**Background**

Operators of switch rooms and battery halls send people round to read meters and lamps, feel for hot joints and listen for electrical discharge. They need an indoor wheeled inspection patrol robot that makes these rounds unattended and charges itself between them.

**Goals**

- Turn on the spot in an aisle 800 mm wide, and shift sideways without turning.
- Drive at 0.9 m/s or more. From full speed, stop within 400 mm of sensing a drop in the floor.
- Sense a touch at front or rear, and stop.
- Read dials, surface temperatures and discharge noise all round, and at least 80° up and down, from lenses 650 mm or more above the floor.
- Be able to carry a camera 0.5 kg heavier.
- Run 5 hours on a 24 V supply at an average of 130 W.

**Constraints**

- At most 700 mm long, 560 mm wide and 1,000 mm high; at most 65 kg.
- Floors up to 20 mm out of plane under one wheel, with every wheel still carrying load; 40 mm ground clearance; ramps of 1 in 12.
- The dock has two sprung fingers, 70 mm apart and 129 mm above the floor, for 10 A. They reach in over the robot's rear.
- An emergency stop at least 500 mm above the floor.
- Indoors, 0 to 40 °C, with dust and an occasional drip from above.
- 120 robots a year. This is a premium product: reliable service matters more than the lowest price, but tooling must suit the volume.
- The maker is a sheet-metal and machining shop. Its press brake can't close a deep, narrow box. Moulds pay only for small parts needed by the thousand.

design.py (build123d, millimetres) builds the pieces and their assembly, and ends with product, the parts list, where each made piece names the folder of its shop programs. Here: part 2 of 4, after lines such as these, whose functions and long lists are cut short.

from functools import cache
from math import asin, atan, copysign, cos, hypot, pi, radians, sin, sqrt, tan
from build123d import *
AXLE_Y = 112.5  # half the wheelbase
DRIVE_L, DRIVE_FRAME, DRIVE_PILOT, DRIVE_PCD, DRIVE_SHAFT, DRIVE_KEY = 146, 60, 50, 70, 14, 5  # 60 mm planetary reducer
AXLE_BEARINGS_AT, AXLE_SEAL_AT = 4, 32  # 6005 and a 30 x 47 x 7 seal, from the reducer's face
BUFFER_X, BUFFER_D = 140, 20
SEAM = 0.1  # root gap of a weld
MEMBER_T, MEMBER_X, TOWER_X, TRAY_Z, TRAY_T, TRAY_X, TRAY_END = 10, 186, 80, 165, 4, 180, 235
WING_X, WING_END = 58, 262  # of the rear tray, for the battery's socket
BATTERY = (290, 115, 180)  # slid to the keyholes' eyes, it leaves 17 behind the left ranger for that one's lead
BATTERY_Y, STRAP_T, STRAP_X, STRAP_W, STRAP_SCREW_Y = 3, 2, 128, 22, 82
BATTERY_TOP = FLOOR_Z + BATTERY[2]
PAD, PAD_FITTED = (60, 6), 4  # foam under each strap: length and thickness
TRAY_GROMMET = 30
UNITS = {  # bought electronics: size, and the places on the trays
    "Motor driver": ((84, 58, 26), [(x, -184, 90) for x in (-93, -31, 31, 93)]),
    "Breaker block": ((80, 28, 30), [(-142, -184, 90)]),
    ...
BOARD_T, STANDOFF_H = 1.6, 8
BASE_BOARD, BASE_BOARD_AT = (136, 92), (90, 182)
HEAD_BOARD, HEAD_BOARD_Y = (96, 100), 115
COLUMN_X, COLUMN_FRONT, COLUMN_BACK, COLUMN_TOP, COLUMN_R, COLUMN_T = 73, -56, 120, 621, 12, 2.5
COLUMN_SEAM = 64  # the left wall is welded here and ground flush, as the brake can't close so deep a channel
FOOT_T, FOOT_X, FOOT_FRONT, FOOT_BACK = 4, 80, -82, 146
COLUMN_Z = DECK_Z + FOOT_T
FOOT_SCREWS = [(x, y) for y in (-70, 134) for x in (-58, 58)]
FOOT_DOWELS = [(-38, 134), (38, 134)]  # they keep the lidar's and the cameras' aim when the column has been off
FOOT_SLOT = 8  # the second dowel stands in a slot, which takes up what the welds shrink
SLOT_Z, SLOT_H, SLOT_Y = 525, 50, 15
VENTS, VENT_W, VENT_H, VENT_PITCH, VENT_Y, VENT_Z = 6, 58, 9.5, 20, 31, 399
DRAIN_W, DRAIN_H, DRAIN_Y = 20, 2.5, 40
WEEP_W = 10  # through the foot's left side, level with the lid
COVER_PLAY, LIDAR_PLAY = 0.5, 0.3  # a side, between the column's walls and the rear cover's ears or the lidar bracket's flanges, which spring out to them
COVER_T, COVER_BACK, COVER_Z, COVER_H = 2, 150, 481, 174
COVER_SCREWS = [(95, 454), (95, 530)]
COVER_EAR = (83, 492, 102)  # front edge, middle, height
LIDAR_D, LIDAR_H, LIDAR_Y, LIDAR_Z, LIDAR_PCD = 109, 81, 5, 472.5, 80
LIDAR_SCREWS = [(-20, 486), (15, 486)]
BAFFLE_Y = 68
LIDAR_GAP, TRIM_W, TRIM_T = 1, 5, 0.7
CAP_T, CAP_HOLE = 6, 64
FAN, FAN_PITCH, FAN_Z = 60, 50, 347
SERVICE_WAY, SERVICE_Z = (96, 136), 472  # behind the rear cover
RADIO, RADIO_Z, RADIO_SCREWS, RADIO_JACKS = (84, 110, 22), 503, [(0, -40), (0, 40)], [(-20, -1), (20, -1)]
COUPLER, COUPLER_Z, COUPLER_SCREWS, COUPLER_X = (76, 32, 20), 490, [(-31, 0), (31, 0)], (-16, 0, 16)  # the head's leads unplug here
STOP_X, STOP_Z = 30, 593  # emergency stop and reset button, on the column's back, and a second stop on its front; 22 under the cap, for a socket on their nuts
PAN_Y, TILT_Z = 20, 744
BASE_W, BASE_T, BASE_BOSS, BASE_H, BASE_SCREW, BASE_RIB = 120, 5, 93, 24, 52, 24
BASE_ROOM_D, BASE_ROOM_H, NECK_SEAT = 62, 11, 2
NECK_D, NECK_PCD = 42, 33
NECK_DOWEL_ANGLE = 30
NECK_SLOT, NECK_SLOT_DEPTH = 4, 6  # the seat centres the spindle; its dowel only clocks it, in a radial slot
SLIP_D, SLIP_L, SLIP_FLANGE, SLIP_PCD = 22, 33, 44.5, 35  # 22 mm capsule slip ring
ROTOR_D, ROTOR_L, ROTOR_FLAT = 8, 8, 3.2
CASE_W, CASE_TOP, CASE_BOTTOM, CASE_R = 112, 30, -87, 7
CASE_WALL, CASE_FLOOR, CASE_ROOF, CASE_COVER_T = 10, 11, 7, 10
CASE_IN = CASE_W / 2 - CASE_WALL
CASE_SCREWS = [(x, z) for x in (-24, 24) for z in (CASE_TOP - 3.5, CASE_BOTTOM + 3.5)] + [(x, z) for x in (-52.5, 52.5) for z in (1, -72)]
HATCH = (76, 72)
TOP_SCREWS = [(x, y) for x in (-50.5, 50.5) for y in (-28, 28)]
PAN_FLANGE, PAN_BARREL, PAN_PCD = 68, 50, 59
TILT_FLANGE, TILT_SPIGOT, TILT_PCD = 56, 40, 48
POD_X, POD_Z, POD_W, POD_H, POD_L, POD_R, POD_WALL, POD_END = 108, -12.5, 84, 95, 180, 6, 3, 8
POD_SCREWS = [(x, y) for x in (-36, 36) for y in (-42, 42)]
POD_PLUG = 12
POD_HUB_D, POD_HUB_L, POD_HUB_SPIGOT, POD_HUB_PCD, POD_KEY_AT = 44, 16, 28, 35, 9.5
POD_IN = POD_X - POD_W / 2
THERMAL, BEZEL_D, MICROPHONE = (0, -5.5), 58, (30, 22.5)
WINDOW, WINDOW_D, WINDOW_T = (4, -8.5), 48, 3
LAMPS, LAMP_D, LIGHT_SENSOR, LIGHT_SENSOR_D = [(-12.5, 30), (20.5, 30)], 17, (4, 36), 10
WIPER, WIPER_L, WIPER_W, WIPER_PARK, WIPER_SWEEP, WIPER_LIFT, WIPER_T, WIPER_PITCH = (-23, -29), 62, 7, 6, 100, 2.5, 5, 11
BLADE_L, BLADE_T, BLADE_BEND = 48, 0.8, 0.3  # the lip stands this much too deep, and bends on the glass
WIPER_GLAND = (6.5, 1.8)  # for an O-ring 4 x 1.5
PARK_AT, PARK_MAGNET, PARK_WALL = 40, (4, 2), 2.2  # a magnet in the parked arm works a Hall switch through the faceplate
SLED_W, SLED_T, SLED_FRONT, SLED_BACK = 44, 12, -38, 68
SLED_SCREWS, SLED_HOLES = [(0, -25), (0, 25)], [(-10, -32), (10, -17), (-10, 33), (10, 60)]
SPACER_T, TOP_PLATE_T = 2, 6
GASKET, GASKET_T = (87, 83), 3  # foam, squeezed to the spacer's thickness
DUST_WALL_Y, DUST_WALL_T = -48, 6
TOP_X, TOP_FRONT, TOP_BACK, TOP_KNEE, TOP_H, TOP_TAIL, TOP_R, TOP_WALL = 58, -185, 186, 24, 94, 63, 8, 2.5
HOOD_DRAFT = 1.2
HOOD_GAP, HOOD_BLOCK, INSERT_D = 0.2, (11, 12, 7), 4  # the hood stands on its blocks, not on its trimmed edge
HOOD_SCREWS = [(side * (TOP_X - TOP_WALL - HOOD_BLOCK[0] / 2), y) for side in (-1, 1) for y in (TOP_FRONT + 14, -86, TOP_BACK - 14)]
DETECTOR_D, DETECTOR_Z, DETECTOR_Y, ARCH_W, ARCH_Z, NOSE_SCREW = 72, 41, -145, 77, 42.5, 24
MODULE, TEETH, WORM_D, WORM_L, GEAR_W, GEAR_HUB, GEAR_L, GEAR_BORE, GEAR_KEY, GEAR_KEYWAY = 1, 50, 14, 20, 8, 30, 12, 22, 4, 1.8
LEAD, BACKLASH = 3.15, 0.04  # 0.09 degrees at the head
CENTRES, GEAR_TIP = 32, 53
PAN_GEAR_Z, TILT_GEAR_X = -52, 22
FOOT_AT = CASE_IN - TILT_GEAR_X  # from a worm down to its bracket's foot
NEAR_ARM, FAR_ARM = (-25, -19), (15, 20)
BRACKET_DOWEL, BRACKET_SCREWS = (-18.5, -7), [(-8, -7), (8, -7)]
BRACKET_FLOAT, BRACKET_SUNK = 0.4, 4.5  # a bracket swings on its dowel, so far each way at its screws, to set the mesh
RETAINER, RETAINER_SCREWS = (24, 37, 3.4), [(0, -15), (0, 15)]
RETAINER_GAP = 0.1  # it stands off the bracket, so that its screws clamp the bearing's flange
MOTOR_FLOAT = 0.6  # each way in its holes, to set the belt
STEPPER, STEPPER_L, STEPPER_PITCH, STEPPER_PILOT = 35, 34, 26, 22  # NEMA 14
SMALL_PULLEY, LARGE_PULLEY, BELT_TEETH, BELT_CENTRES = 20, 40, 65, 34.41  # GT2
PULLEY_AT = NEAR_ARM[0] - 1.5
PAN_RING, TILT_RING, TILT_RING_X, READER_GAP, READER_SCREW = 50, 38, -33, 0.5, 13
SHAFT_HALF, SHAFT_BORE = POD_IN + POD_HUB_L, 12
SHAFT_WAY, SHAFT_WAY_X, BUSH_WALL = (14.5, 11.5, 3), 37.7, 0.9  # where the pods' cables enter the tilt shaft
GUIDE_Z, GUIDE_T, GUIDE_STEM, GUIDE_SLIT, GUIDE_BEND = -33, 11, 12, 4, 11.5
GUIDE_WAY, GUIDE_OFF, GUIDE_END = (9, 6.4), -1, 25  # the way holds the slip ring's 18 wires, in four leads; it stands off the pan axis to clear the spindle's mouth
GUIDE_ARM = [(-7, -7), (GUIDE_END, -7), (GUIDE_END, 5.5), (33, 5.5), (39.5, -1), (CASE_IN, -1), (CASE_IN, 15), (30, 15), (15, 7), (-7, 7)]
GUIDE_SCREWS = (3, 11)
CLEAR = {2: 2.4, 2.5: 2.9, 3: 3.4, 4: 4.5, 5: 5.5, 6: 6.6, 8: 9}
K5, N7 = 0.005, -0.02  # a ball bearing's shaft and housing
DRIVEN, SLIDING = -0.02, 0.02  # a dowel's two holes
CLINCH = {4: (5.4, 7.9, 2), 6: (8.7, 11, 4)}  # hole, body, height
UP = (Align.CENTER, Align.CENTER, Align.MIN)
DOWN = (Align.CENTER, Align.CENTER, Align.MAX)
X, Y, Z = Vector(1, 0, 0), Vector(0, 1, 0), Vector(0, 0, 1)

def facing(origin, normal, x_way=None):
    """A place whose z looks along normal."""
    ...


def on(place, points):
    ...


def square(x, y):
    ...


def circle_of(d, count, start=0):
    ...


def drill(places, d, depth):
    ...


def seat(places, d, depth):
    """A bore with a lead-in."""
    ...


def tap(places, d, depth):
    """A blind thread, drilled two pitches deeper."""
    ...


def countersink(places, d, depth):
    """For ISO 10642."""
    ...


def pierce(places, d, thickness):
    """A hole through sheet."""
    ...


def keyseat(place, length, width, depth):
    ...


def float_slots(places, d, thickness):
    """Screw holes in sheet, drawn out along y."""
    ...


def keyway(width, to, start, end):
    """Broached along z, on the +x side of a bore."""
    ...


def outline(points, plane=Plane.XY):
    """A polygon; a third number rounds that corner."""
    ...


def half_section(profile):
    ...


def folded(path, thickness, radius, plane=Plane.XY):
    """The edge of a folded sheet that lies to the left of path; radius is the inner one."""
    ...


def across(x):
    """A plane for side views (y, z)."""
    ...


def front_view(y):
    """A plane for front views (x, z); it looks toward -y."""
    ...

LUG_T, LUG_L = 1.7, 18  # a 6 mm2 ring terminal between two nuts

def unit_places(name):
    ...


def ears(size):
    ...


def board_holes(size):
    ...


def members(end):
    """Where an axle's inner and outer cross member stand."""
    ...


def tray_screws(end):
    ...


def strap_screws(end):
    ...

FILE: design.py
def make_tray(end):
    inner = abs(members(end)[0])
    clear, ear = inner + MEMBER_T / 2 + 1, inner - MEMBER_T / 2
    side = [(STRAP_X + STRAP_W, clear, 2), (STRAP_X + STRAP_W, ear - 2, 2), (TRAY_X, ear - 2, 2), (TRAY_X, TRAY_END - 12, 4), (TRAY_X - 12, TRAY_END, 4)]
    if end > 0:
        side += [(WING_X, TRAY_END, 4), (WING_X, WING_END, 4)]
    top = Pos(0, 0, TRAY_Z + TRAY_T)
    with BuildPart() as tray:
        extrude(outline([(x, end * y, r) for x, y, r in side] + [(-x, end * y, r) for x, y, r in side[::-1]], Plane.XY.offset(TRAY_Z)), amount=TRAY_T)
        pierce(tray_screws(end)[:2], CLEAR[5], TRAY_T)
        float_slots(tray_screws(end)[2:], 5, TRAY_T)
        pierce(strap_screws(end), 4, TRAY_T)
        pierce(on(top, [(0, end * AXLE_Y)]), TRAY_GROMMET, TRAY_T)
        for name, (size, _) in UNITS.items():
            for place in unit_places(name):
                if place.position.Y * end > 0:
                    pierce(on(place, ears(size)), 4, TRAY_T)
        if end > 0:
            pierce(on(top * Pos(*BASE_BOARD_AT), board_holes(BASE_BOARD)), 3, TRAY_T)
        else:
            pierce(on(top, [(-BUFFER_X, -AXLE_Y), (BUFFER_X, -AXLE_Y)]), CLEAR[6], TRAY_T)
    return tray.part


def make_front_tray():
    return make_tray(-1)


def make_rear_tray():
    return make_tray(1)


def make_battery_strap():
    half, rise, foot = BATTERY[1] / 2 + 2.5, BATTERY_TOP + PAD_FITTED - TRAY_Z - TRAY_T, STRAP_SCREW_Y + 8
    with BuildPart() as strap:
        extrude(folded([(-foot, 0), (-half, 0), (-half, rise), (half, rise), (half, 0), (foot, 0)], STRAP_T, STRAP_T, across(0)), amount=STRAP_W / 2, both=True)
        pierce(on(Pos(0, 0, STRAP_T), [(0, -STRAP_SCREW_Y), (0, STRAP_SCREW_Y)]), CLEAR[4], STRAP_T)
    return strap.part


def make_battery_pad():
    with BuildPart() as pad:
        Box(STRAP_W, *PAD, align=DOWN)
    return pad.part


# ---------------------------------------------------------------- column
COLUMN_IN = COLUMN_X - COLUMN_T - SEAM
COVER_FIT, LIDAR_FIT = COLUMN_X - COLUMN_T - COVER_PLAY, COLUMN_X - COLUMN_T - LIDAR_PLAY
BACK_WALL = facing((0, COLUMN_BACK, 0), Y, -X)
STOP_SEAT, RESET_SEAT = (facing((x, COLUMN_BACK, STOP_Z), Y) for x in (STOP_X, -STOP_X))
FRONT_STOP_SEAT = facing((0, COLUMN_FRONT, STOP_Z), -Y)
RADIO_SEAT = facing((0, COVER_BACK - COVER_T, RADIO_Z), -Y, X)
COUPLER_SEAT = facing((0, BAFFLE_Y + COLUMN_T, COUPLER_Z), Y, -X)


def column_side(points, x=COLUMN_X):
    return [facing((side * x, y, z), X * side) for side in (-1, 1) for y, z in points]


def column_inside(back):
    front, r = COLUMN_FRONT + COLUMN_T + SEAM, COLUMN_R - COLUMN_T
    return [(-COLUMN_IN, front, r), (COLUMN_IN, front, r), (COLUMN_IN, back), (-COLUMN_IN, back)]


def make_column_shell():
    path = [(-COLUMN_X, COLUMN_BACK), (-COLUMN_X, COLUMN_FRONT), (COLUMN_X, COLUMN_FRONT), (COLUMN_X, COLUMN_SEAM)]
    with BuildPart() as shell:
        extrude(folded(path, COLUMN_T, COLUMN_R - COLUMN_T, Plane.XY.offset(COLUMN_Z)), amount=COLUMN_TOP - COLUMN_Z)
        with BuildSketch(across(0)):
            with Locations((COLUMN_FRONT, SLOT_Z)):
                SlotCenterPoint((0, 0), (SLOT_Y - COLUMN_FRONT, 0), SLOT_H)
            with Locations((VENT_Y, VENT_Z)):
                with GridLocations(0, VENT_PITCH, 1, VENTS):
                    RectangleRounded(VENT_W, VENT_H, 1)
            with Locations((DRAIN_Y, COLUMN_Z)):
                Rectangle(DRAIN_W, 2 * DRAIN_H)
        extrude(amount=COLUMN_X + 1, both=True, mode=Mode.SUBTRACT)
        with Locations((0, COLUMN_FRONT, COLUMN_Z)):
            Box(DRAIN_W, 4 * COLUMN_T, 2 * DRAIN_H, mode=Mode.SUBTRACT)
        pierce(column_side(COVER_SCREWS), CLEAR[6], COLUMN_T)
        pierce(column_side(LIDAR_SCREWS), CLEAR[4], COLUMN_T)
        pierce([FRONT_STOP_SEAT], 22.3, COLUMN_T)
    return shell.part


def make_column_side():
    with BuildPart() as side:
        with Locations((COLUMN_X, COLUMN_SEAM, COLUMN_Z)):
            Box(COLUMN_T, COLUMN_BACK - COLUMN_SEAM, COLUMN_TOP - COLUMN_Z, align=(Align.MAX, Align.MIN, Align.MIN))
        pierce(column_side(COVER_SCREWS), CLEAR[6], COLUMN_T)
    return side.part


def make_column_back():
    with BuildPart() as back:
        with BuildSketch(Plane(BACK_WALL)):
            with Locations((0, (COLUMN_Z + COLUMN_TOP) / 2)):
                Rectangle(2 * COLUMN_IN, COLUMN_TOP - COLUMN_Z)
            with Locations((-COLUMN_IN, COVER_EAR[1]), (COLUMN_IN, COVER_EAR[1])):  # the cover's ears pass here
                RectangleRounded(16, COVER_EAR[2] + 2, 2, mode=Mode.SUBTRACT)
            with Locations((0, SERVICE_Z)):
                RectangleRounded(*SERVICE_WAY, 8, mode=Mode.SUBTRACT)
            with Locations((0, FAN_Z)):
                with GridLocations(0, 8, 1, 5):
                    SlotOverall(44, 5, mode=Mode.SUBTRACT)
        extrude(amount=-COLUMN_T)
        pierce(on(BACK_WALL * Pos(0, FAN_Z), square(FAN_PITCH / 2, FAN_PITCH / 2)), CLEAR[4], COLUMN_T)
        pierce([STOP_SEAT, RESET_SEAT], 22.3, COLUMN_T)
    return back.part


def make_column_foot():
    side = [(FOOT_X - 12, FOOT_FRONT, 4), (FOOT_X, COLUMN_FRONT, 4), (FOOT_X, COLUMN_BACK, 4), (FOOT_X - 12, FOOT_BACK, 4)]
    with BuildPart() as foot:
        extrude(outline(side + [(-x, y, r) for x, y, r in side[::-1]]), amount=FOOT_T)
        with BuildSketch():  # the lidar goes up through this opening
            with Locations((0, (COLUMN_FRONT + COLUMN_BACK) / 2)):
                RectangleRounded(2 * (COLUMN_X - COLUMN_T), COLUMN_BACK - COLUMN_FRONT - 2 * COLUMN_T, COLUMN_R - COLUMN_T)
            with Locations((COLUMN_X, DRAIN_Y)):
                Rectangle(DRAIN_W, WEEP_W)
        extrude(amount=FOOT_T, mode=Mode.SUBTRACT)
        pierce(on(Pos(0, 0, FOOT_T), FOOT_SCREWS), CLEAR[8], FOOT_T)
        pierce([Pos(*FOOT_DOWELS[0], FOOT_T)], 6 + SLIDING, FOOT_T)
        keyseat(Pos(*FOOT_DOWELS[1], FOOT_T), FOOT_SLOT, 6 + SLIDING, FOOT_T)
    return foot.part


def make_column_cap():
    with BuildPart() as cap:
        extrude(outline(column_inside(COLUMN_BACK - COLUMN_T - SEAM)), amount=-CAP_T)
        pierce([Pos(0, PAN_Y)], CAP_HOLE, CAP_T)
        pierce(on(Pos(0, PAN_Y), square(BASE_SCREW, BASE_SCREW)), CLINCH[6][0], CAP_T)
    return cap.part


def make_lidar_shelf():
    """Floor or ceiling of the lidar's slot."""
    with BuildPart() as shelf:
        extrude(outline(column_inside(SLOT_Y)), amount=-COLUMN_T)
        pierce([Pos(0, LIDAR_Y)], LIDAR_D + 2 * LIDAR_GAP, COLUMN_T)
    return shelf.part


def make_lidar_bracket():
    """Its black back rises behind the lidar and keeps stray light out. Its flanges stop under the shelf"""
    half, rise = LIDAR_FIT, SLOT_Z - SLOT_H / 2 - COLUMN_T - LIDAR_Z
    with BuildPart() as bracket:
        extrude(folded([(-half, rise), (-half, -COLUMN_T), (half, -COLUMN_T), (half, rise)], COLUMN_T, COLUMN_T, front_view(LIDAR_Y)), amount=42, both=True)
        back = [(BAFFLE_Y, SLOT_Z + SLOT_H / 2 + 5 - LIDAR_Z), (BAFFLE_Y, 0), (LIDAR_Y, 0)]
        extrude(folded(back, COLUMN_T, COLUMN_T, across(0)), amount=half - 2 * COLUMN_T - 1, both=True)
        pierce(on(Pos(0, LIDAR_Y), circle_of(LIDAR_PCD, 4, 45)), CLEAR[4], COLUMN_T)
        pierce([Pos(0, LIDAR_Y)], 44, COLUMN_T)
        pierce(column_side([(y, z - LIDAR_Z) for y, z in LIDAR_SCREWS], half), CLINCH[4][0], COLUMN_T)
        pierce(on(Pos(0, 0, -LIDAR_Z) * COUPLER_SEAT, COUPLER_SCREWS), CLEAR[4], COLUMN_T)
    return bracket.part


def make_rear_cover():
    half, edge = COVER_FIT, COLUMN_BACK + 0.3
    ear_front, ear_z, ear_h = COVER_EAR
    corner = 2 * COVER_T  # the bends end here, and leave a relief at each corner
    with BuildPart() as cover:
        extrude(folded([(half, ear_front), (half, COVER_BACK), (-half, COVER_BACK), (-half, ear_front)], COVER_T, COVER_T, Plane.XY.offset(COVER_Z)), amount=COVER_H / 2 - corner - 1, both=True)
        with BuildSketch(across(0)):
            with Locations((edge, COVER_Z)):
                Rectangle(COVER_BACK, COVER_H, align=(Align.MAX, Align.CENTER))
            with Locations((ear_front, ear_z)):
                Rectangle(COVER_BACK, ear_h, align=(Align.MIN, Align.CENTER), mode=Mode.SUBTRACT)
        extrude(amount=COLUMN_X, both=True, mode=Mode.SUBTRACT)
        top, bottom = COVER_Z + COVER_H / 2, COVER_Z - COVER_H / 2
        extrude(folded([(edge, bottom), (COVER_BACK, bottom), (COVER_BACK, top), (edge, top)], COVER_T, COVER_T, across(0)), amount=half - corner - 1, both=True)
        pierce(column_side(COVER_SCREWS, half), CLINCH[6][0], COVER_T)
        pierce(on(RADIO_SEAT, RADIO_SCREWS), CLEAR[4], COVER_T)
    return cover.part


# ---------------------------------------------------------------- pan axis
def pan_base_form():
    """As cast."""
    with BuildPart() as base:
        with BuildSketch():
            RectangleRounded(BASE_W, BASE_W, 8)
        extrude(amount=BASE_T, taper=2)
        with BuildSketch(Plane.XY.offset(BASE_T)):
            RectangleRounded(BASE_BOSS, BASE_BOSS, 14)
        extrude(amount=BASE_H - BASE_T, taper=4)
        fillet(base.edges().group_by(Axis.Z)[-1], 3)
        fillet(base.faces().filter_by(Plane.XY).sort_by(Axis.Z)[1].inner_wires()[0].edges(), 3)
        with PolarLocations(BASE_BOSS / 2 - 2, 4):
            with Locations((0, -BASE_RIB, BASE_T), (0, BASE_RIB, BASE_T)):
                Cone(6.5, 0.8, 13, align=UP)
    return base.part


def neck_dowel(z):
    """Keeps the spindle, and with it the pan's zero, from turning in the base."""
    return on(facing((0, 0, z), -Z, X), circle_of(NECK_PCD, 1, NECK_DOWEL_ANGLE))


def neck_slot():
    """In the floor of the neck's seat, under the dowel; x runs along the radius."""
    return Rot(0, 0, -NECK_DOWEL_ANGLE) * Pos(NECK_PCD / 2, 0, BASE_H - NECK_SEAT)


def make_pan_base():
    with BuildPart() as base:
        add(pan_base_form())
        under = facing((0, 0, 0), -Z, X)
        drill([under], BASE_ROOM_D, BASE_ROOM_H)
        drill([under], SLIP_D + 0.5, BASE_H)
        seat([Pos(0, 0, BASE_H)], NECK_D, NECK_SEAT)
        room = under * Pos(0, 0, -BASE_ROOM_H)
        drill(on(room, circle_of(NECK_PCD, 3)), CLEAR[4], BASE_H)
        drill(on(room, circle_of(NECK_PCD, 3)), 7.5, 5)
        tap(on(room, circle_of(SLIP_PCD, 3, 60)), 3, 6.5)
        keyseat(neck_slot(), NECK_SLOT, 3 + SLIDING, NECK_SLOT_DEPTH)
        drill(on(under, square(BASE_SCREW, BASE_SCREW)), CLEAR[6], BASE_T)
    return base.part


# Heights in the head's frame. Two 6806 bearings, a 35 x 42 x 4 seal, and a KM4 nut on M20 x 1. All but the neck.
NECK_Z = COLUMN_TOP + BASE_H - NECK_SEAT - TILT_Z
PAN_BEARINGS = (CASE_BOTTOM + 5, CASE_BOTTOM + 18)
PAN_NUT_Z = PAN_GEAR_Z + GEAR_L / 2
ROTOR_TOP = COLUMN_TOP + BASE_ROOM_H + SLIP_L + ROTOR_L - TILT_Z
SPINDLE = [(SLIP_D + 0.5, NECK_Z, 0.5), (NECK_D - 0.04, NECK_Z, 0.5), (NECK_D - 0.04, CASE_BOTTOM - 1.5, 0.5), (35, CASE_BOTTOM - 1.5), (35, PAN_BEARINGS[0], 0.8),
           (30 + K5, PAN_BEARINGS[0]), (30 + K5, PAN_BEARINGS[1] + 6.7, 0.5), (GEAR_BORE - 0.02, PAN_BEARINGS[1] + 6.7), (GEAR_BORE - 0.02, PAN_NUT_Z - 1, 0.3), (18.4, PAN_NUT_Z - 1),
           (18.4, PAN_NUT_Z + 1), (20, PAN_NUT_Z + 1), (20, PAN_NUT_Z + 6.5, 0.6), (13, PAN_NUT_Z + 6.5, 0.5), (13, NECK_Z + 24), (SLIP_D + 0.5, NECK_Z + 24)]
PAN_CARTRIDGE = [(42 + N7, 0, 0.4), (PAN_FLANGE, 0, 0.4), (PAN_FLANGE, 5, 0.4), (PAN_BARREL - 0.04, 5), (PAN_BARREL - 0.04, 24, 0.6), (42 + N7, 24, 0.4), (42 + N7, 18), (39, 18), (39, 12), (42 + N7, 12)]
PAN_SPACER_L = PAN_BEARINGS[1] - PAN_BEARINGS[0] - 7
PAN_SPACER = [(30.1, 0, 0.2), (33.6, 0, 0.2), (33.6, PAN_SPACER_L, 0.2), (30.1, PAN_SPACER_L, 0.2)]


def make_pan_spindle():
    with BuildPart() as spindle:
        revolve(half_section(SPINDLE), Axis.Z)
        keyseat(facing((0, -GEAR_BORE / 2, PAN_GEAR_Z - 1), -Y, Z), 10, GEAR_KEY, 2.5)
        tap(on(facing((0, 0, NECK_Z), -Z, X), circle_of(NECK_PCD, 3)), 4, 7.5)
        drill(neck_dowel(NECK_Z), 3 + DRIVEN, 6)
    return spindle.part


def make_pan_spacer():
    """Between the inner rings, and matched to the cartridge's shoulder: the spindle nut's force passes the balls by."""
    with BuildPart() as spacer:
        revolve(half_section(PAN_SPACER), Axis.Z)
    return spacer.part


def guide_screws(x):
    return [facing((x, y, GUIDE_Z), X) for y in GUIDE_SCREWS]


def make_lead_guide():
    """Turns the slip ring's rotor by its flat, and carries the leads out of the spindle and under the tilt wheel; they are laid in through the slit."""
    foot = NECK_Z + 24.5
    with BuildPart() as guide:
        extrude(outline(GUIDE_ARM, Plane.XY.offset(GUIDE_Z)), amount=GUIDE_T / 2, both=True)
        with Locations((0, 0, foot)):
            Cylinder(GUIDE_STEM / 2, GUIDE_Z - foot, align=UP)
        with BuildSketch(Plane.XY.offset(foot)):
            Circle(ROTOR_D / 2 + 0.15)
            with Locations((0, ROTOR_FLAT + 0.15)):
                Rectangle(ROTOR_D, ROTOR_D, align=(Align.CENTER, Align.MIN), mode=Mode.SUBTRACT)
            Rectangle(GUIDE_SLIT, GUIDE_STEM, align=(Align.CENTER, Align.MAX))
        extrude(amount=ROTOR_TOP + 0.5 - foot, mode=Mode.SUBTRACT)
        with BuildLine(Plane.XZ) as way:
            FilletPolyline((GUIDE_OFF, ROTOR_TOP), (GUIDE_OFF, GUIDE_Z), (GUIDE_END, GUIDE_Z), radius=GUIDE_BEND)
        with BuildSketch(Plane.XY.offset(ROTOR_TOP)):
            with Locations((GUIDE_OFF, 0)):
                SlotOverall(*GUIDE_WAY, rotation=90)
                Rectangle(GUIDE_SLIT, GUIDE_STEM, align=(Align.CENTER, Align.MAX))
        sweep(path=way.line, mode=Mode.SUBTRACT)
        drill(guide_screws(CASE_IN), INSERT_D, 7)
    return guide.part


def make_pan_cartridge():
    with BuildPart() as cartridge:
        revolve(half_section(PAN_CARTRIDGE), Axis.Z)
        countersink(on(facing((0, 0, 0), -Z, X), circle_of(PAN_PCD, 4, 45)), 3, 5)
    return cartridge.part


# A worm drive's frame: x along the worm, z toward its motor; the wheel lies at +y on the pan axis, at -y on the tilt axis.
PAN_DRIVE = facing((0, -CENTRES, PAN_GEAR_Z), Z, X)
TILT_DRIVE = facing((TILT_GEAR_X, CENTRES, 0), -X, Z)
PAN_READER = facing((0, PAN_RING / 2 + READER_GAP, CASE_BOTTOM + CASE_FLOOR), Z, Y)
TILT_READER = facing((-CASE_IN, 0, -TILT_RING / 2 - READER_GAP), X, -Z)
READER_HOLES = [(READER_SCREW, -6), (READER_SCREW, 6)]


def behind(place, points, depth):
    """Places on the far side of a wall, looking away from what stands on it."""
    return [place * Pos(x, y, -depth) * Rot(180, 0, 0) for x, y in points]


def behind_brackets(points):
    """Outside the housing: under the pan worm's bracket, and beside the tilt worm's."""
    return behind(PAN_DRIVE, points, FOOT_AT + CASE_FLOOR), behind(TILT_DRIVE, [(x, -y) for x, y in points], FOOT_AT + CASE_WALL)


def reader_screws():
    return behind(PAN_READER, READER_HOLES, CASE_FLOOR), behind(TILT_READER, READER_HOLES, CASE_WALL)


def case_side(side):
    return facing((side * CASE_W / 2, 0, 0), X * side, Y)


def case_end(end):
    """Where a cover lies on the centre housing; y is up."""
    return facing((0, end * (CASE_W / 2 - CASE_COVER_T), 0), Y * end, X * -end)


def make_centre_housing():
    depth = CASE_W / 2 - CASE_COVER_T
    with BuildPart() as housing:
        with BuildSketch(front_view(0)):
            with Locations((0, (CASE_TOP + CASE_BOTTOM) / 2)):
                RectangleRounded(CASE_W, CASE_TOP - CASE_BOTTOM, CASE_R)
            with Locations((0, (CASE_TOP - CASE_ROOF + CASE_BOTTOM + CASE_FLOOR) / 2)):
                RectangleRounded(2 * CASE_IN, CASE_TOP - CASE_ROOF - CASE_BOTTOM - CASE_FLOOR, 6.5, mode=Mode.SUBTRACT)
        extrude(amount=depth, both=True)
        with BuildSketch(Plane.XY.offset(CASE_TOP)):
            RectangleRounded(*HATCH, 6.5)
        extrude(amount=-CASE_ROOF, mode=Mode.SUBTRACT)
        under = facing((0, 0, CASE_BOTTOM), -Z, X)
        drill([under], PAN_FLANGE + 0.4, 5)
        seat([under * Pos(0, 0, -5)], PAN_BARREL, CASE_FLOOR - 5)
        drill(on(under, circle_of(PAN_PCD, 4, 45)), 3, CASE_FLOOR)
        for side in (-1, 1):
            seat([case_side(side)], TILT_SPIGOT, CASE_WALL + 3)
            drill(on(case_side(side), circle_of(TILT_PCD, 4, 45)), 3, CASE_WALL + 3)
            tap(on(case_end(side), CASE_SCREWS), 3, 6)
        for places in (*reader_screws(), guide_screws(CASE_W / 2)):
            countersink(places, 3, CASE_FLOOR)
        for screws, dowel in zip(behind_brackets(BRACKET_SCREWS), behind_brackets([BRACKET_DOWEL])):
            drill(screws, 4 + 2 * BRACKET_FLOAT, CASE_FLOOR)
            drill(screws, 8, BRACKET_SUNK)
            drill(dowel, 5 + DRIVEN, CASE_FLOOR)
        tap(on(Pos(0, 0, CASE_TOP), TOP_SCREWS), 4, 7.5)
    return housing.part


def cover_notches():
    """From each screw out past the rim."""
    return [((x, y), (x + copysign(8, x), y) if abs(x) > CASE_IN else (x, y + copysign(8, y))) for x, y in CASE_SCREWS]


def make_housing_cover():
    middle, height = (CASE_TOP + CASE_BOTTOM) / 2, CASE_TOP - CASE_BOTTOM
    with BuildPart() as cover:
        with BuildSketch():
            with Locations((0, middle)):
                RectangleRounded(CASE_W, height, CASE_R)
        extrude(amount=CASE_COVER_T)
        fillet(cover.edges().group_by(Axis.Z)[-1], 5)
        with BuildSketch():
            with Locations((0, middle)):
                RectangleRounded(CASE_W - 18, height - 18, 6.5)
        extrude(amount=CASE_COVER_T - 3, mode=Mode.SUBTRACT)
        with BuildSketch(Plane.XY.offset(CASE_COVER_T)):  # each screw sits in a notch of the rim
            for screw, beyond in cover_notches():
                SlotCenterPoint(beyond, screw, 7)
        extrude(amount=5 - CASE_COVER_T, mode=Mode.SUBTRACT)
        drill(on(Pos(0, 0, 5), CASE_SCREWS), CLEAR[3], 5)
    return cover.part


# ---------------------------------------------------------------- worm drives, all
WORM_TIP = WORM_D + 2 * MODULE
# The near bearing (F626) is clamped by its flange and locates the worm; the far one (F686) has its flange 0.1 off the arm, as a stop for a push on the head.
NEAR_SHOULDER, FAR_SHOULDER = NEAR_ARM[0] + 4.5, FAR_ARM[0] - 1.2
WORM = [(0, PULLEY_AT - 16.5), (5.98, PULLEY_AT - 16.5, 0.4), (5.98, PULLEY_AT), (6 + K5, PULLEY_AT), (6 + K5, NEAR_SHOULDER), (9, NEAR_SHOULDER), (9, -WORM_L / 2), (WORM_TIP, -WORM_L / 2, 1),
        (WORM_TIP, WORM_L / 2, 1), (8, WORM_L / 2), (8, FAR_SHOULDER), (6 + K5, FAR_SHOULDER), (6 + K5, FAR_SHOULDER + 5.5, 0.4), (0, FAR_SHOULDER + 5.5)]
WORM_ROOT, WORM_GROOVE = WORM_D - 2.5 * MODULE, 0.7  # the groove's width at its root

def make_worm():
    """Single start, right hand, 20 degree flanks; at z = 0 its groove looks toward +x."""
    root, rim = WORM_ROOT / 2, WORM_TIP / 2 + 0.3
    mouth = WORM_GROOVE / 2 + (rim - root) * tan(radians(20))
    with BuildPart() as groove:
        sweep(outline([(root, -WORM_GROOVE / 2), (rim, -mouth), (rim, mouth), (root, WORM_GROOVE / 2)], Plane.XZ), Edge.make_helix(LEAD, LEAD, WORM_D / 2), is_frenet=True)
    with BuildPart() as worm:
        revolve(half_section(WORM), Axis.Z)
        for turn in range(-4, 4):
            add(Pos(0, 0, turn * LEAD) * groove.part, mode=Mode.SUBTRACT)
    return worm.part


def worm_wheel_gap(z):
    """A tooth gap at this height: the involutes that roll on the worm's section there."""
    pitch_r, rise = TEETH * LEAD / (2 * pi), LEAD / (2 * pi)
    near, flank = CENTRES - pitch_r, tan(radians(20))
    worm_r, root_r = hypot(near, z), CENTRES - sqrt((WORM_TIP / 2 + MODULE / 4) ** 2 - z ** 2)
    half = (LEAD - WORM_GROOVE + BACKLASH) / 2 - (worm_r - WORM_ROOT / 2) * flank

    def point(side, r):
        slope = flank * near / worm_r + side * rise * z / worm_r ** 2
        roll = sqrt((r / pitch_r) ** 2 * (1 + slope ** 2) - 1)
        angle = (rise * atan(z / near) + side * half) / pitch_r + side * (roll - atan(roll) - slope + atan(slope))
        return r * cos(angle), r * sin(angle)

    radii = (root_r, (root_r + GEAR_TIP / 2) / 2, GEAR_TIP / 2 + 0.1)
    with BuildSketch(Plane.XY.offset(z)) as gap:
        with BuildLine():
            for side in (-1, 1):
                ThreePointArc(*[point(side, r) for r in radii])
            for r in radii[::2]:
                Line(point(-1, r), point(1, r))
        make_face()
    return gap.sketch


def make_worm_wheel():
    """Throated: its teeth wrap the worm and bear along a line, in grease. At z = 0 a tooth looks toward +x."""
    with BuildPart() as gap:
        loft([worm_wheel_gap(k * (GEAR_W + 0.4) / 4) for k in range(-2, 3)])
    with BuildPart() as wheel:
        Cylinder(GEAR_TIP / 2, GEAR_W)
        Torus(CENTRES, WORM_D / 2 - MODULE, mode=Mode.SUBTRACT)
        with PolarLocations(0, TEETH, 180 / TEETH):
            add(gap.part, mode=Mode.SUBTRACT)
        Cylinder(GEAR_HUB / 2, GEAR_L)
        Hole(GEAR_BORE / 2)
        chamfer([e for e in wheel.edges().filter_by(GeomType.CIRCLE) if abs(abs(e.center().Z) - GEAR_L / 2) < 0.01], 0.35)
        keyway(GEAR_KEY, GEAR_BORE / 2 + GEAR_KEYWAY, -GEAR_L / 2, GEAR_L / 2)
    return wheel.part


def motor_face():
    """The outside of a worm bracket's motor plate."""
    return facing((NEAR_ARM[0], 0, BELT_CENTRES), -X, Y)


def make_pan_worm_bracket():
    half, back = STEPPER / 2, -13.5
    with BuildPart() as bracket:
        plate = [(back, -FOOT_AT), (12, -FOOT_AT), (12, 12, 6.5), (half, BELT_CENTRES - half, 3), (half, BELT_CENTRES + half, 3), (-half, BELT_CENTRES + half, 3), (-half, BELT_CENTRES - half, 3), (back, 12, 6.5)]
        extrude(outline(plate, across(NEAR_ARM[0])), amount=NEAR_ARM[1] - NEAR_ARM[0])
        extrude(outline([(back, -FOOT_AT), (9, -FOOT_AT), (9, 10, 4), (back, 10, 4)], across(NEAR_ARM[1])), amount=FAR_ARM[1] - NEAR_ARM[1])
        with BuildSketch(front_view(0)):  # the worm's room
            with Locations((NEAR_ARM[1], 12 - FOOT_AT)):
                RectangleRounded(FAR_ARM[0] - NEAR_ARM[1], 2 * FOOT_AT + BELT_CENTRES, 4.5, align=(Align.MIN, Align.MIN))
        extrude(amount=STEPPER, both=True, mode=Mode.SUBTRACT)
        chamfer(bracket.edges().filter_by(Axis.Y).group_by(Axis.X)[-1].sort_by(Axis.Z)[0], 2.5)  # clears the housing's corner
        with BuildSketch(Plane.XY.offset(-FOOT_AT)):  # clears the pan cartridge
            with Locations((0, CENTRES)):
                Circle(PAN_BARREL / 2 + 1.5)
        extrude(amount=FOOT_AT - 7, mode=Mode.SUBTRACT)
        seat([facing((NEAR_ARM[0], 0, 0), -X)], 18.99, NEAR_ARM[1] - NEAR_ARM[0] + 2)
        drill([facing((FAR_ARM[1], 0, 0), X)], 12.99, FAR_ARM[1] - FAR_ARM[0])
        drill([motor_face()], STEPPER_PILOT + 2 * MOTOR_FLOAT, NEAR_ARM[1] - NEAR_ARM[0])
        drill(on(motor_face(), square(STEPPER_PITCH / 2, STEPPER_PITCH / 2)), 3 + 2 * MOTOR_FLOAT, NEAR_ARM[1] - NEAR_ARM[0])
        tap(on(motor_face() * Pos(0, BELT_CENTRES), RETAINER_SCREWS), 3, NEAR_ARM[1] - NEAR_ARM[0])
        drill(behind(Pos(), BRACKET_SCREWS, FOOT_AT), 4, 12)
        drill(behind(Pos(), [BRACKET_DOWEL], FOOT_AT), 5 + SLIDING, 8)
    return bracket.part


def make_bearing_retainer():
    with BuildPart() as retainer:
        with BuildSketch():
            RectangleRounded(*RETAINER[:2], 8)
            Circle(8.5, mode=Mode.SUBTRACT)
        extrude(amount=RETAINER[2])
        drill([facing((0, 0, 0), -Z)], 22.2, NEAR_ARM[0] - PULLEY_AT - RETAINER_GAP)  # the F626's flange
        drill(on(Pos(0, 0, RETAINER[2]), RETAINER_SCREWS), CLEAR[3], RETAINER[2])
    return retainer.part


def make_tilt_worm_bracket():
    with BuildPart() as bracket:
        add(mirror(make_pan_worm_bracket(), Plane.XZ, mode=Mode.PRIVATE))
    return bracket.part


# ---------------------------------------------------------------- tilt axis and pods
# Two 6804 bearings, 20 x 30 x 5 seals and DIN 471 22 x 1.2. All
GEAR_SEAT = (TILT_GEAR_X - GEAR_L / 2, TILT_GEAR_X + GEAR_L / 2)
SHAFT_END, SHAFT_PLAY = 19.97, 0.2  # the ends slide through the bearings and into the hubs; the shoulder at -x stands off its bearing
TILT_SHAFT = [(SHAFT_BORE, -SHAFT_HALF, 0.5), (SHAFT_END, -SHAFT_HALF, 0.8), (SHAFT_END, -CASE_IN - 7.5), (20 + K5, -CASE_IN - 7.5), (20 + K5, SHAFT_PLAY - CASE_IN),
              (GEAR_BORE - 0.02, SHAFT_PLAY - CASE_IN, 0.3), (GEAR_BORE - 0.02, GEAR_SEAT[0] - 4), (26, GEAR_SEAT[0] - 4, 0.3),
              (26, GEAR_SEAT[0], 0.3), (GEAR_BORE - 0.02, GEAR_SEAT[0]), (GEAR_BORE - 0.02, GEAR_SEAT[1]), (21, GEAR_SEAT[1]), (21, GEAR_SEAT[1] + 1.3), (GEAR_BORE - 0.02, GEAR_SEAT[1] + 1.3),
              (GEAR_BORE - 0.02, CASE_IN, 0.3), (20 + K5, CASE_IN), (20 + K5, CASE_IN + 7.5), (SHAFT_END, CASE_IN + 7.5), (SHAFT_END, SHAFT_HALF, 0.8), (SHAFT_BORE, SHAFT_HALF, 0.5)]
SHAFT_KEYS = [(GEAR_BORE / 2, TILT_GEAR_X), (10, -POD_IN - POD_KEY_AT), (10, POD_IN + POD_KEY_AT)]
SHAFT_MOUTH = facing((-GEAR_BORE / 2, 0, SHAFT_WAY_X), -X, Z)
TILT_CARTRIDGE = [(32 + N7, 0, 0.4), (TILT_SPIGOT - 0.04, 0, 0.6), (TILT_SPIGOT - 0.04, CASE_WALL), (TILT_FLANGE, CASE_WALL, 0.3), (TILT_FLANGE, CASE_WALL + 7, 0.4), (30, CASE_WALL + 7, 0.5),
                  (30, 11), (28, 11), (28, 7), (32 + N7, 7)]
POD_HUB = [(20, 0, 0.5), (POD_HUB_SPIGOT - 0.1, 0, 0.4), (POD_HUB_SPIGOT - 0.1, POD_WALL), (POD_HUB_D, POD_WALL, 0.3), (POD_HUB_D, POD_HUB_L, 0.5), (20, POD_HUB_L, 0.5)]
BEZEL = [(37, -5), (BEZEL_D - 0.1, -5, 0.3), (BEZEL_D - 0.1, 0.5, 0.3), (BEZEL_D - 8, 0.5), (33, -2.2), (33, -3), (37, -3)]
DETECTOR_NOSE = [(13.2, 0), (DETECTOR_D, 0), (DETECTOR_D, 13), (DETECTOR_D - 10, 19, 1), (33, 21), (31, 31, 1.5), (13.2, 31, 0.5)]


def make_tilt_shaft():
    with BuildPart() as shaft:
        revolve(half_section(TILT_SHAFT), Axis.Z)
        for r, z in SHAFT_KEYS:
            keyseat(facing((r, 0, z), X, Z), 10, GEAR_KEY, 2.5)
        with BuildSketch(Plane(SHAFT_MOUTH)):
            RectangleRounded(*SHAFT_WAY)
        extrude(amount=1 - GEAR_BORE / 2, mode=Mode.SUBTRACT)
    return shaft.part


def make_cable_bush():
    """Lines the tilt shaft's slot from its bore to above its rim."""
    (length, width, radius), depth = SHAFT_WAY, (GEAR_BORE - SHAFT_BORE) / 2 + 0.3
    with BuildPart() as bush:
        with BuildSketch():
            RectangleRounded(length + 1.6, width + 3, radius + 1)
        extrude(amount=2)
        with BuildSketch():
            RectangleRounded(length - 0.2, width - 0.2, radius - 0.1)
        extrude(amount=-depth)
        with BuildSketch():
            RectangleRounded(length - 0.2 - 2 * BUSH_WALL, width - 0.2 - 2 * BUSH_WALL, radius - 0.1 - BUSH_WALL)
        extrude(amount=depth, both=True, mode=Mode.SUBTRACT)
        fillet(bush.faces().sort_by(Axis.Z)[-1].inner_wires()[0].edges(), 1.2)
    return bush.part


def make_tilt_cartridge():
    with BuildPart() as cartridge:
        revolve(half_section(TILT_CARTRIDGE), Axis.Z)
        countersink(on(Pos(0, 0, CASE_WALL + 7), circle_of(TILT_PCD, 4, 45)), 3, 7)
    return cartridge.part


def make_pod_hub():
    with BuildPart() as hub:
        revolve(half_section(POD_HUB), Axis.Z)
        keyway(GEAR_KEY, 10 + GEAR_KEYWAY, 0, POD_HUB_L)
        drill(on(Pos(0, 0, POD_HUB_L), circle_of(POD_HUB_PCD, 4, 45)), 4, POD_HUB_L - POD_WALL)
        drill([facing((POD_HUB_D / 2, 0, POD_KEY_AT), X)], 4, POD_HUB_D / 2)
    return hub.part


def pod_section():
    """The extrusion: a screw port in each corner."""
    with BuildSketch() as section:
        RectangleRounded(POD_W - 2 * POD_WALL, POD_H - 2 * POD_WALL, POD_R - POD_WALL)
        with Locations(*POD_SCREWS):
            Circle(4.5, mode=Mode.SUBTRACT)
        room = section.faces().sort_by(SortBy.AREA)[-1]
        RectangleRounded(POD_W, POD_H, POD_R)
        add(room, mode=Mode.SUBTRACT)
    return section.sketch


def pod_floor():
    """Under a pod, in the tube's frame; y runs to the rear, as the sled's does."""
    return facing((0, -POD_H / 2, 0), Y, X)


def make_pod_tube():
    """Along z, which looks forward; y is up, and the hub is at -x."""
    half = POD_L / 2 - POD_END
    with BuildPart() as tube:
        extrude(pod_section(), amount=half, both=True)
        for end in (-1, 1):
            tap(on(facing((0, 0, end * half), Z * end, X), POD_SCREWS), 2.5, 7.5)
        inner = facing((-POD_W / 2, -POD_Z, 0), -X, Y)
        drill([inner], POD_HUB_SPIGOT, POD_WALL)
        drill(on(inner, circle_of(POD_HUB_PCD, 4, 45)), CLEAR[4], POD_WALL)
        drill([facing((POD_W / 2, -POD_Z, 0), X)], POD_PLUG - 2, POD_WALL)
        drill(behind(pod_floor(), SLED_SCREWS, 0), CLEAR[4], POD_WALL)
    return tube.part


def pod_plate():
    with BuildPart() as plate:
        with BuildSketch():
            RectangleRounded(POD_W, POD_H, POD_R)
        extrude(amount=POD_END)
        fillet(plate.edges().group_by(Axis.Z)[-1], 2)
        countersink(on(Pos(0, 0, POD_END), POD_SCREWS), 2.5, POD_END)
    return plate.part


def make_pod_back_plate():
    with BuildPart() as plate:
        add(pod_plate())
        with BuildSketch():
            RectangleRounded(POD_W - 20, POD_H - 20, 8)
        extrude(amount=POD_END - 3, mode=Mode.SUBTRACT)
    return plate.part


def make_thermal_faceplate():
    face = Pos(0, 0, POD_END)
    with BuildPart() as plate:
        add(pod_plate())
        drill(on(face, [THERMAL]), BEZEL_D, 5)
        drill(on(face, [THERMAL]), 42, POD_END)
        drill(on(face, [MICROPHONE]), 4.2, POD_END)
    return plate.part


def park_switch():
    """Behind the faceplate, under the parked arm."""
    return Pos(*WIPER) * Rot(0, 0, WIPER_PARK) * facing((0, PARK_AT, 0), -Z)


def make_camera_faceplate():
    face = Pos(0, 0, POD_END)
    with BuildPart() as plate:
        add(pod_plate())
        drill(on(face, [WINDOW]), WINDOW_D + 0.2, WINDOW_T)
        drill(on(face, [WINDOW]), WINDOW_D - 4, POD_END)
        drill(on(face, LAMPS), LAMP_D + 0.1, POD_END)
        drill(on(face, [LIGHT_SENSOR]), LIGHT_SENSOR_D + 0.1, POD_END)
        drill(on(face, [WIPER]), 4.2, POD_END)
        drill(behind(Pos(), [WIPER], 0), *WIPER_GLAND)
        drill([park_switch()], 4.1, POD_END - PARK_WALL)
        drill(on(face * Pos(*WIPER), circle_of(WIPER_PITCH, 2)), CLEAR[2], POD_END)
    return plate.part


def make_lens_bezel():
    with BuildPart() as bezel:
        revolve(half_section(BEZEL), Axis.Z)
    return bezel.part


def make_wiper_arm():
    with BuildPart() as arm:
        with BuildSketch() as shape:
            Circle(5)
            with Locations((0, WIPER_L / 2)):
                RectangleRounded(WIPER_W, WIPER_L, 2)
            fillet([v for v in shape.vertices() if abs(hypot(v.X, v.Y) - 5) < 0.01 and v.Y > 1], 3.5)
        extrude(amount=WIPER_T)
        Hole(2.01)
        drill([facing((0, -5, WIPER_T / 2), -Y)], 2.5, 5)  # set screw, on the shaft's flat
        drill([facing((0, PARK_AT, 0), -Z)], PARK_MAGNET[0] + 0.1, PARK_MAGNET[1])  # for the magnet
    return arm.part


def make_wiper_blade():
    """Bonded along the side of the arm; its lip lies toward -y."""
    with BuildPart() as blade:
        Box(BLADE_L, WIPER_T + WIPER_LIFT + BLADE_BEND, BLADE_T, align=(Align.MAX, Align.MAX, Align.MIN))
    return blade.part


def make_sled():
    with BuildPart() as sled:
        with BuildSketch():
            with Locations((0, (SLED_FRONT + SLED_BACK) / 2)):
                RectangleRounded(SLED_W, SLED_BACK - SLED_FRONT, 3)
            with Locations((0, 4)):
                RectangleRounded(24, 24, 6, mode=Mode.SUBTRACT)
        extrude(amount=SLED_T)
        drill(behind(Pos(), SLED_SCREWS, 0), 4, SLED_T)
        countersink(behind(Pos(), SLED_HOLES, 0), 3, SLED_T)
    return sled.part


# ---------------------------------------------------------------- top housing
def make_top_spacer():
    with BuildPart() as spacer:
        with BuildSketch():
            RectangleRounded(CASE_W - 2, CASE_W - 2 * CASE_COVER_T, 4)
            RectangleRounded(GASKET[0] + 1, GASKET[1] + 1, 12.5, mode=Mode.SUBTRACT)
        extrude(amount=SPACER_T)
        drill(on(Pos(0, 0, SPACER_T), TOP_SCREWS), CLEAR[4], SPACER_T)
    return spacer.part


def make_top_gasket():
    with BuildPart() as gasket:
        with BuildSketch():
            RectangleRounded(*GASKET, 12)
            RectangleRounded(*HATCH, 6.5, mode=Mode.SUBTRACT)
        extrude(amount=GASKET_T)
    return gasket.part


def make_dust_wall():
    """Shuts the hood behind the detector, whose arch is open."""
    half, height = TOP_X - TOP_WALL + 0.5, TOP_H - TOP_WALL + HOOD_GAP + 0.5
    top = half - height * tan(radians(HOOD_DRAFT))
    with BuildPart() as wall:
        extrude(outline([(-half, 0), (half, 0), (top, height, 3.5), (-top, height, 3.5)]), amount=DUST_WALL_T)
        drill([Pos(0, DETECTOR_Z, DUST_WALL_T)], 4.3, DUST_WALL_T)  # for the detector's cable
    return wall.part


def make_top_plate():
    """Its top is z = 0."""
    with BuildPart() as plate:
        with BuildSketch():
            with Locations((0, (TOP_FRONT + TOP_BACK) / 2)):
                RectangleRounded(2 * TOP_X, TOP_BACK - TOP_FRONT, TOP_R)
            RectangleRounded(*HATCH, 6.5, mode=Mode.SUBTRACT)
        extrude(amount=-TOP_PLATE_T)
        pierce(on(Pos(), TOP_SCREWS), CLEAR[4], TOP_PLATE_T)
        pierce(on(Pos(0, HEAD_BOARD_Y), board_holes(HEAD_BOARD)), 3, TOP_PLATE_T)
        countersink(behind(Pos(), HOOD_SCREWS, TOP_PLATE_T), 3, TOP_PLATE_T)
        countersink(behind(Pos(0, DETECTOR_Y), SLED_SCREWS, TOP_PLATE_T), 4, TOP_PLATE_T)
    return plate.part


def hood_walls(inset):
    with BuildPart() as walls:
        with BuildSketch():
            with Locations((0, (TOP_FRONT + TOP_BACK) / 2)):
                RectangleRounded(2 * (TOP_X - inset), TOP_BACK - TOP_FRONT - 2 * inset, TOP_R - inset)
        extrude(amount=TOP_H, taper=HOOD_DRAFT)
    return walls.part


def hood_form(inset):
    with BuildPart() as form:
        add(hood_walls(inset))
        side = [(TOP_FRONT, 0), (TOP_BACK, 0), (TOP_BACK, TOP_TAIL - inset), (TOP_KNEE, TOP_H - inset, 40), (TOP_FRONT, TOP_H - inset)]
        extrude(outline(side, across(0)), amount=TOP_X + 1, both=True, mode=Mode.INTERSECT)
        roof = [f for f in form.faces() if f.normal_at().Z > 0.5]
        fillet([e for f in roof for e in f.edges() if sum(e.is_same(other) for g in roof for other in g.edges()) == 1], 5.5 - inset)
    return form.part


def hood_arch(rim=0):
    radius, lean = ARCH_W / 2 + rim, tan(radians(HOOD_DRAFT))
    foot, crown = radius + ARCH_Z * lean, ARCH_Z + radius
    with BuildSketch(front_view(TOP_FRONT)) as arch:
        with BuildLine():
            Polyline((-radius, ARCH_Z), (-foot, 0), (foot, 0), (radius, ARCH_Z))
            ThreePointArc((radius, ARCH_Z), (0, crown), (-radius, ARCH_Z))
        make_face()
    return arch.sketch


def make_hood():
    with BuildPart() as hood:
        add(hood_form(0))
        extrude(hood_arch(TOP_WALL), amount=2 * TOP_WALL, dir=(0, 1, 0))  # the trimmed rim of the arch
        add(hood_form(TOP_WALL), mode=Mode.SUBTRACT)
        extrude(hood_arch(), amount=3 * TOP_WALL, both=True, mode=Mode.SUBTRACT)
    return hood.part


def make_hood_block():
    """Its +x end is glued to the hood."""
    width, length, height = HOOD_BLOCK
    with BuildPart() as block:
        section = [(-width / 2, 0), (width / 2, 0), (width / 2 - height * tan(radians(HOOD_DRAFT)), height), (-width / 2, height)]
        extrude(outline(section, front_view(0)), amount=length / 2, both=True)
        Hole(INSERT_D / 2)
    return block.part


def make_detector_nose():
    with BuildPart() as nose:
        revolve(half_section(DETECTOR_NOSE), Axis.Z)
        screws = on(Pos(0, 0, 22), circle_of(2 * NOSE_SCREW, 2))
        drill(screws, CLEAR[2.5], 22)
        drill(screws, 5, 5)
    return nose.part


def make_board(size):
    with BuildPart() as board:
        with BuildSketch():
            RectangleRounded(*size, 3)
        extrude(amount=BOARD_T)
        drill(on(Pos(0, 0, BOARD_T), board_holes(size)), 3.2, BOARD_T)
    return board.part


def make_base_board():
    return make_board(BASE_BOARD)


def make_head_board():
    return make_board(HEAD_BOARD)


# ---------------------------------------------------------------- standard parts
SCREW_HEADS = {  # thread: diameter, height, key
    "Cap screw": ("ISO4762", {2: (3.8, 2, 1.5), 2.5: (4.5, 2.5, 2), 3: (5.5, 3, 2.5), 4: (7, 4, 3), 5: (8.5, 5, 4), 6: (10, 6, 5), 8: (13, 8, 6)}),
    "Button screw": ("ISO7380", {3: (5.7, 1.65, 2), 4: (7.6, 2.2, 2.5), 5: (9.5, 2.75, 3), 6: (10.5, 3.3, 4), 8: (14, 4.4, 5)}),
    "Countersunk screw": ("ISO10642", {2.5: (5.6, 0, 1.5), 3: (6.72, 0, 2), 4: (8.96, 0, 2.5), 5: (11.2, 0, 3), 6: (13.44, 0, 4)}),
    "Hex bolt": ("ISO4017", {6: (11.5, 4, 10)}),
    "Set screw": ("ISO4026", {2.5: (2.5, 0, 1.3), 3: (3, 0, 1.5), 4: (4, 0, 2)}),
}
LOCK_NUTS = {4: (7, 3.2, 5), 5: (8, 4.7, 6.2), 6: (10, 5.2, 7)}  # across flats, hexagon, overall
WASHERS = {3: (3.2, 7, 0.5), 5: (5.3, 10, 1), 6: (6.4, 12, 1.6), 8: (8.4, 16, 1.6)}
BEARINGS = {"6005": (25, 47, 12, 32), "6804": (20, 32, 7, 23.8), "6806": (30, 42, 7, 33.6), "F626": (6, 19, 6, 10.2, 22, 1.5), "F686": (6, 13, 5, 8.2, 15, 1.1)}  # bore, outside, width, inner ring, flange


def hexagon(flats, start, height, mode=Mode.ADD):
    with BuildSketch(Plane.XY.offset(start)) as sketch:
        RegularPolygon(flats / 2, 6, major_radius=False)
    extrude(sketch.sketch, amount=height, mode=mode)


def make_turned(profile):
    with BuildPart() as part:
        revolve(half_section(profile), Axis.Z)
    return part.part


def make_ring(bore, outside, height):
    return make_turned([(bore, 0), (outside, 0), (outside, height), (bore, height)])


def make_screw(kind, d, length):
    across_head, height, key = SCREW_HEADS[kind][1][d]
    head = {"Cap screw": [(d, 0), (across_head, 0), (across_head, height, 0.1 * d), (0, height)],
            "Button screw": [(d, 0), (across_head, 0), (across_head, 0.15 * height), (0.82 * across_head, 0.65 * height), (0.5 * across_head, height), (0, height)],
            "Countersunk screw": [(d, (d - across_head) / 2), (across_head, 0), (0, 0)], "Hex bolt": [(d, 0), (0, 0)], "Set screw": [(d, 0), (0, 0)]}[kind]
    with BuildPart() as screw:
        revolve(half_section([(0, -length), (d, -length, 0.1 * d), *head]), Axis.Z)
        if kind == "Hex bolt":
            hexagon(key, 0, height)
        else:
            hexagon(key, height, -0.4 * d, Mode.SUBTRACT)
    return screw.part


def make_tapping_screw():
    with BuildPart() as screw:
        revolve(half_section([(0, -9.5), (0.6, -9.5), (2.9, -7.2), (2.9, 0), (5.5, 0), (5.5, 2, 0.8), (0, 2)]), Axis.Z)
        with Locations(Pos(0, 0, 2), Pos(0, 0, 2) * Rot(0, 0, 90)):
            Box(3, 0.6, 1.2, align=DOWN, mode=Mode.SUBTRACT)
    return screw.part


def make_nut(d, flats, height, overall=0):
    with BuildPart() as nut:
        hexagon(flats, 0, height)
        if overall:
            Cylinder(0.47 * flats, overall, align=UP)
        Hole(d / 2)
    return nut.part


def make_slotted_nut():
    with BuildPart() as nut:
        revolve(half_section([(20, 0), (26, 0), (32, 1.5), (32, 6), (20, 6)]), Axis.Z)
        with PolarLocations(16, 4):
            Box(4, 4, 12, mode=Mode.SUBTRACT)
    return nut.part


def make_clinch_nut(d):
    hole, body, height = CLINCH[d]
    return make_turned([(d, -0.9), (hole, -0.9), (hole, 0), (body, 0), (body, height), (d, height)])


def make_standoff():
    with BuildPart() as standoff:
        hexagon(5.5, 0, STANDOFF_H)
        Cylinder(1.5, 6, align=DOWN)
        drill([Pos(0, 0, STANDOFF_H)], 3, 6)
    return standoff.part


def make_inner_ring(size):
    bore, _, width, ring = BEARINGS[size][:4]
    return make_ring(bore, ring, width)


def make_outer_ring(size):
    """With its shields; a flange lies at z = 0."""
    _, outside, width, ring, *flange = BEARINGS[size]
    land, rim = (outside + ring) / 2 + 0.2 * (outside - ring), [(flange[0], 0), (flange[0], flange[1]), (outside, flange[1])] if flange else [(outside, 0)]
    return make_turned([(ring, 0.3), (land, 0.3), (land, 0), *rim, (outside, width), (land, width), (land, width - 0.3), (ring, width - 0.3)])


def make_seal(shaft, outside, width):
    """As sold: 0.15 over its bore, and the lip 0.4 under its shaft."""
    middle, rim, lip = (shaft + outside) / 2, outside + 0.15, shaft - 0.4
    return make_turned([(shaft + 1.4, 0), (rim, 0), (rim, width), (middle + 1.5, width), (middle + 1.5, 1.2), (middle - 0.5, 1.2), (middle - 0.5, width - 0.7), (lip, width - 1.2), (lip, width - 1.7)])


def make_circlip(groove, width, thickness):
    with BuildPart() as clip:
        with BuildSketch():
            Circle(groove / 2 + width)
            Circle(groove / 2, mode=Mode.SUBTRACT)
            Rectangle(groove, groove / 8, align=(Align.MIN, Align.CENTER), mode=Mode.SUBTRACT)
        extrude(amount=thickness)
    return clip.part


def make_o_ring():
    with BuildPart() as ring:
        Torus(2.75, 0.75)
    return ring.part


def make_ring_terminal():
    with BuildPart() as lug:
        with BuildSketch():
            Circle(5)
            Rectangle(LUG_L - 8, 10, align=(Align.MIN, Align.CENTER))
            Circle(3.2, mode=Mode.SUBTRACT)
        extrude(amount=LUG_T)
        with Locations(facing((LUG_L, 0, 2.75), X)):
            Cylinder(2.75, 9, align=DOWN)
    return lug.part


def make_dowel(d, length):
    return make_turned([(0, 0), (d, 0, d / 10), (d, length, d / 10), (0, length)])


def make_key(width, length):
    with BuildPart() as key:
        with BuildSketch():
            SlotOverall(length, width)
        extrude(amount=width)
    return key.part


# ---------------------------------------------------------------- bought units
def make_gear_motor():
    """Reducer, motor, brake and encoder."""
    with BuildPart() as case:
        with BuildSketch():
            RectangleRounded(DRIVE_FRAME, DRIVE_FRAME, 4)
        extrude(amount=-12)
        Cylinder(DRIVE_FRAME / 2 - 0.5, 56, align=DOWN)
        with BuildSketch(Plane.XY.offset(-56)):
            RectangleRounded(DRIVE_FRAME - 2, DRIVE_FRAME - 2, 9)
        extrude(amount=-62)
        Cylinder(25, DRIVE_L, align=DOWN)
        revolve(half_section([(39, 0), (DRIVE_PILOT - 0.02, 0), (DRIVE_PILOT - 0.02, AXLE_BEARINGS_AT - 0.2), (39, AXLE_BEARINGS_AT - 0.2)]), Axis.Z)
        drill([Pos()], DRIVE_SHAFT + 0.1, 20)
        drill(on(Pos(), circle_of(DRIVE_PCD, 4, 45)), 5, 11)
    return case.part


def make_gear_motor_shaft():
    with BuildPart() as shaft:
        revolve(half_section([(0, -20), (DRIVE_SHAFT, -20), (DRIVE_SHAFT, 26, 0.5), (0, 26)]), Axis.Z)
        with Locations(facing((DRIVE_SHAFT / 2 - 3, 0, 11), X, Z)):
            add(make_key(DRIVE_KEY, 16))
    return shaft.part


def make_stepper():
    with BuildPart() as case:
        Box(STEPPER, STEPPER, STEPPER_L, align=DOWN)
        chamfer(case.edges().filter_by(Axis.Z), 3.5)
        Cylinder(STEPPER_PILOT / 2, 2, align=UP)
        drill([Pos(0, 0, 2)], 5.1, 12)
        drill(on(Pos(), square(STEPPER_PITCH / 2, STEPPER_PITCH / 2)), 3, 5)
    return case.part


def make_flat_shaft(d, start, end, flat_from):
    """The flat looks toward +x."""
    with BuildPart() as shaft:
        revolve(half_section([(0, start), (d, start), (d, end, 0.3), (0, end)]), Axis.Z)
        with Locations((d / 2 - 0.5, 0, flat_from)):
            Box(d, d, end, align=(Align.MIN, Align.CENTER, Align.MIN), mode=Mode.SUBTRACT)
    return shaft.part


def pulley_radius(teeth):
    return teeth / pi - 0.254  # GT2


def make_pulley(teeth, bore):
    r = pulley_radius(teeth)
    with BuildPart() as pulley:
        flange = 2 * r + 3.8
        revolve(half_section([(bore, 0), (9, 0), (9, 0.5), (15.5, 0.5), (15.5, 7), (flange, 7), (flange, 8), (2 * r, 8), (2 * r, 15), (flange, 15), (flange, 16), (bore, 16)]), Axis.Z)
        with BuildSketch(Plane.XY.offset(8)):
            with PolarLocations(r - 0.15, teeth):
                Circle(0.6)
        extrude(amount=7, mode=Mode.SUBTRACT)
        drill([facing((8, 0, 3.7), X)], 3, 8)
    return pulley.part


def make_belt():
    """Round the large pulley at the origin and the small one along x."""
    lean = asin((LARGE_PULLEY - SMALL_PULLEY) / pi / BELT_CENTRES)

    def loop(out):
        large, small = pulley_radius(LARGE_PULLEY) + out, pulley_radius(SMALL_PULLEY) + out
        a, b = (large * sin(lean), large * cos(lean)), (BELT_CENTRES + small * sin(lean), small * cos(lean))
        with BuildSketch() as sketch:
            with BuildLine():
                Line(a, b)
                ThreePointArc(b, (BELT_CENTRES + small, 0), (b[0], -b[1]))
                Line((b[0], -b[1]), (a[0], -a[1]))
                ThreePointArc((a[0], -a[1]), (-large, 0), a)
            make_face()
        return sketch.sketch

    with BuildPart() as belt:
        extrude(loop(0.8), amount=3, both=True)
        extrude(loop(0), amount=3, both=True, mode=Mode.SUBTRACT)
    return belt.part


def make_block(size, holes=(), thread=3, depth=6, radius=2, at=(0, 0)):
    """A unit in a plain case that stands on z = 0, with tapped holes underneath."""
    with BuildPart() as case:
        with BuildSketch():
            with Locations(at):
                RectangleRounded(*size[:2], radius)
        extrude(amount=size[2])
        fillet(case.edges().group_by(Axis.Z)[-1], radius / 3)
        if holes:
            drill(behind(Pos(), holes, 0), thread, depth)
    return case.part
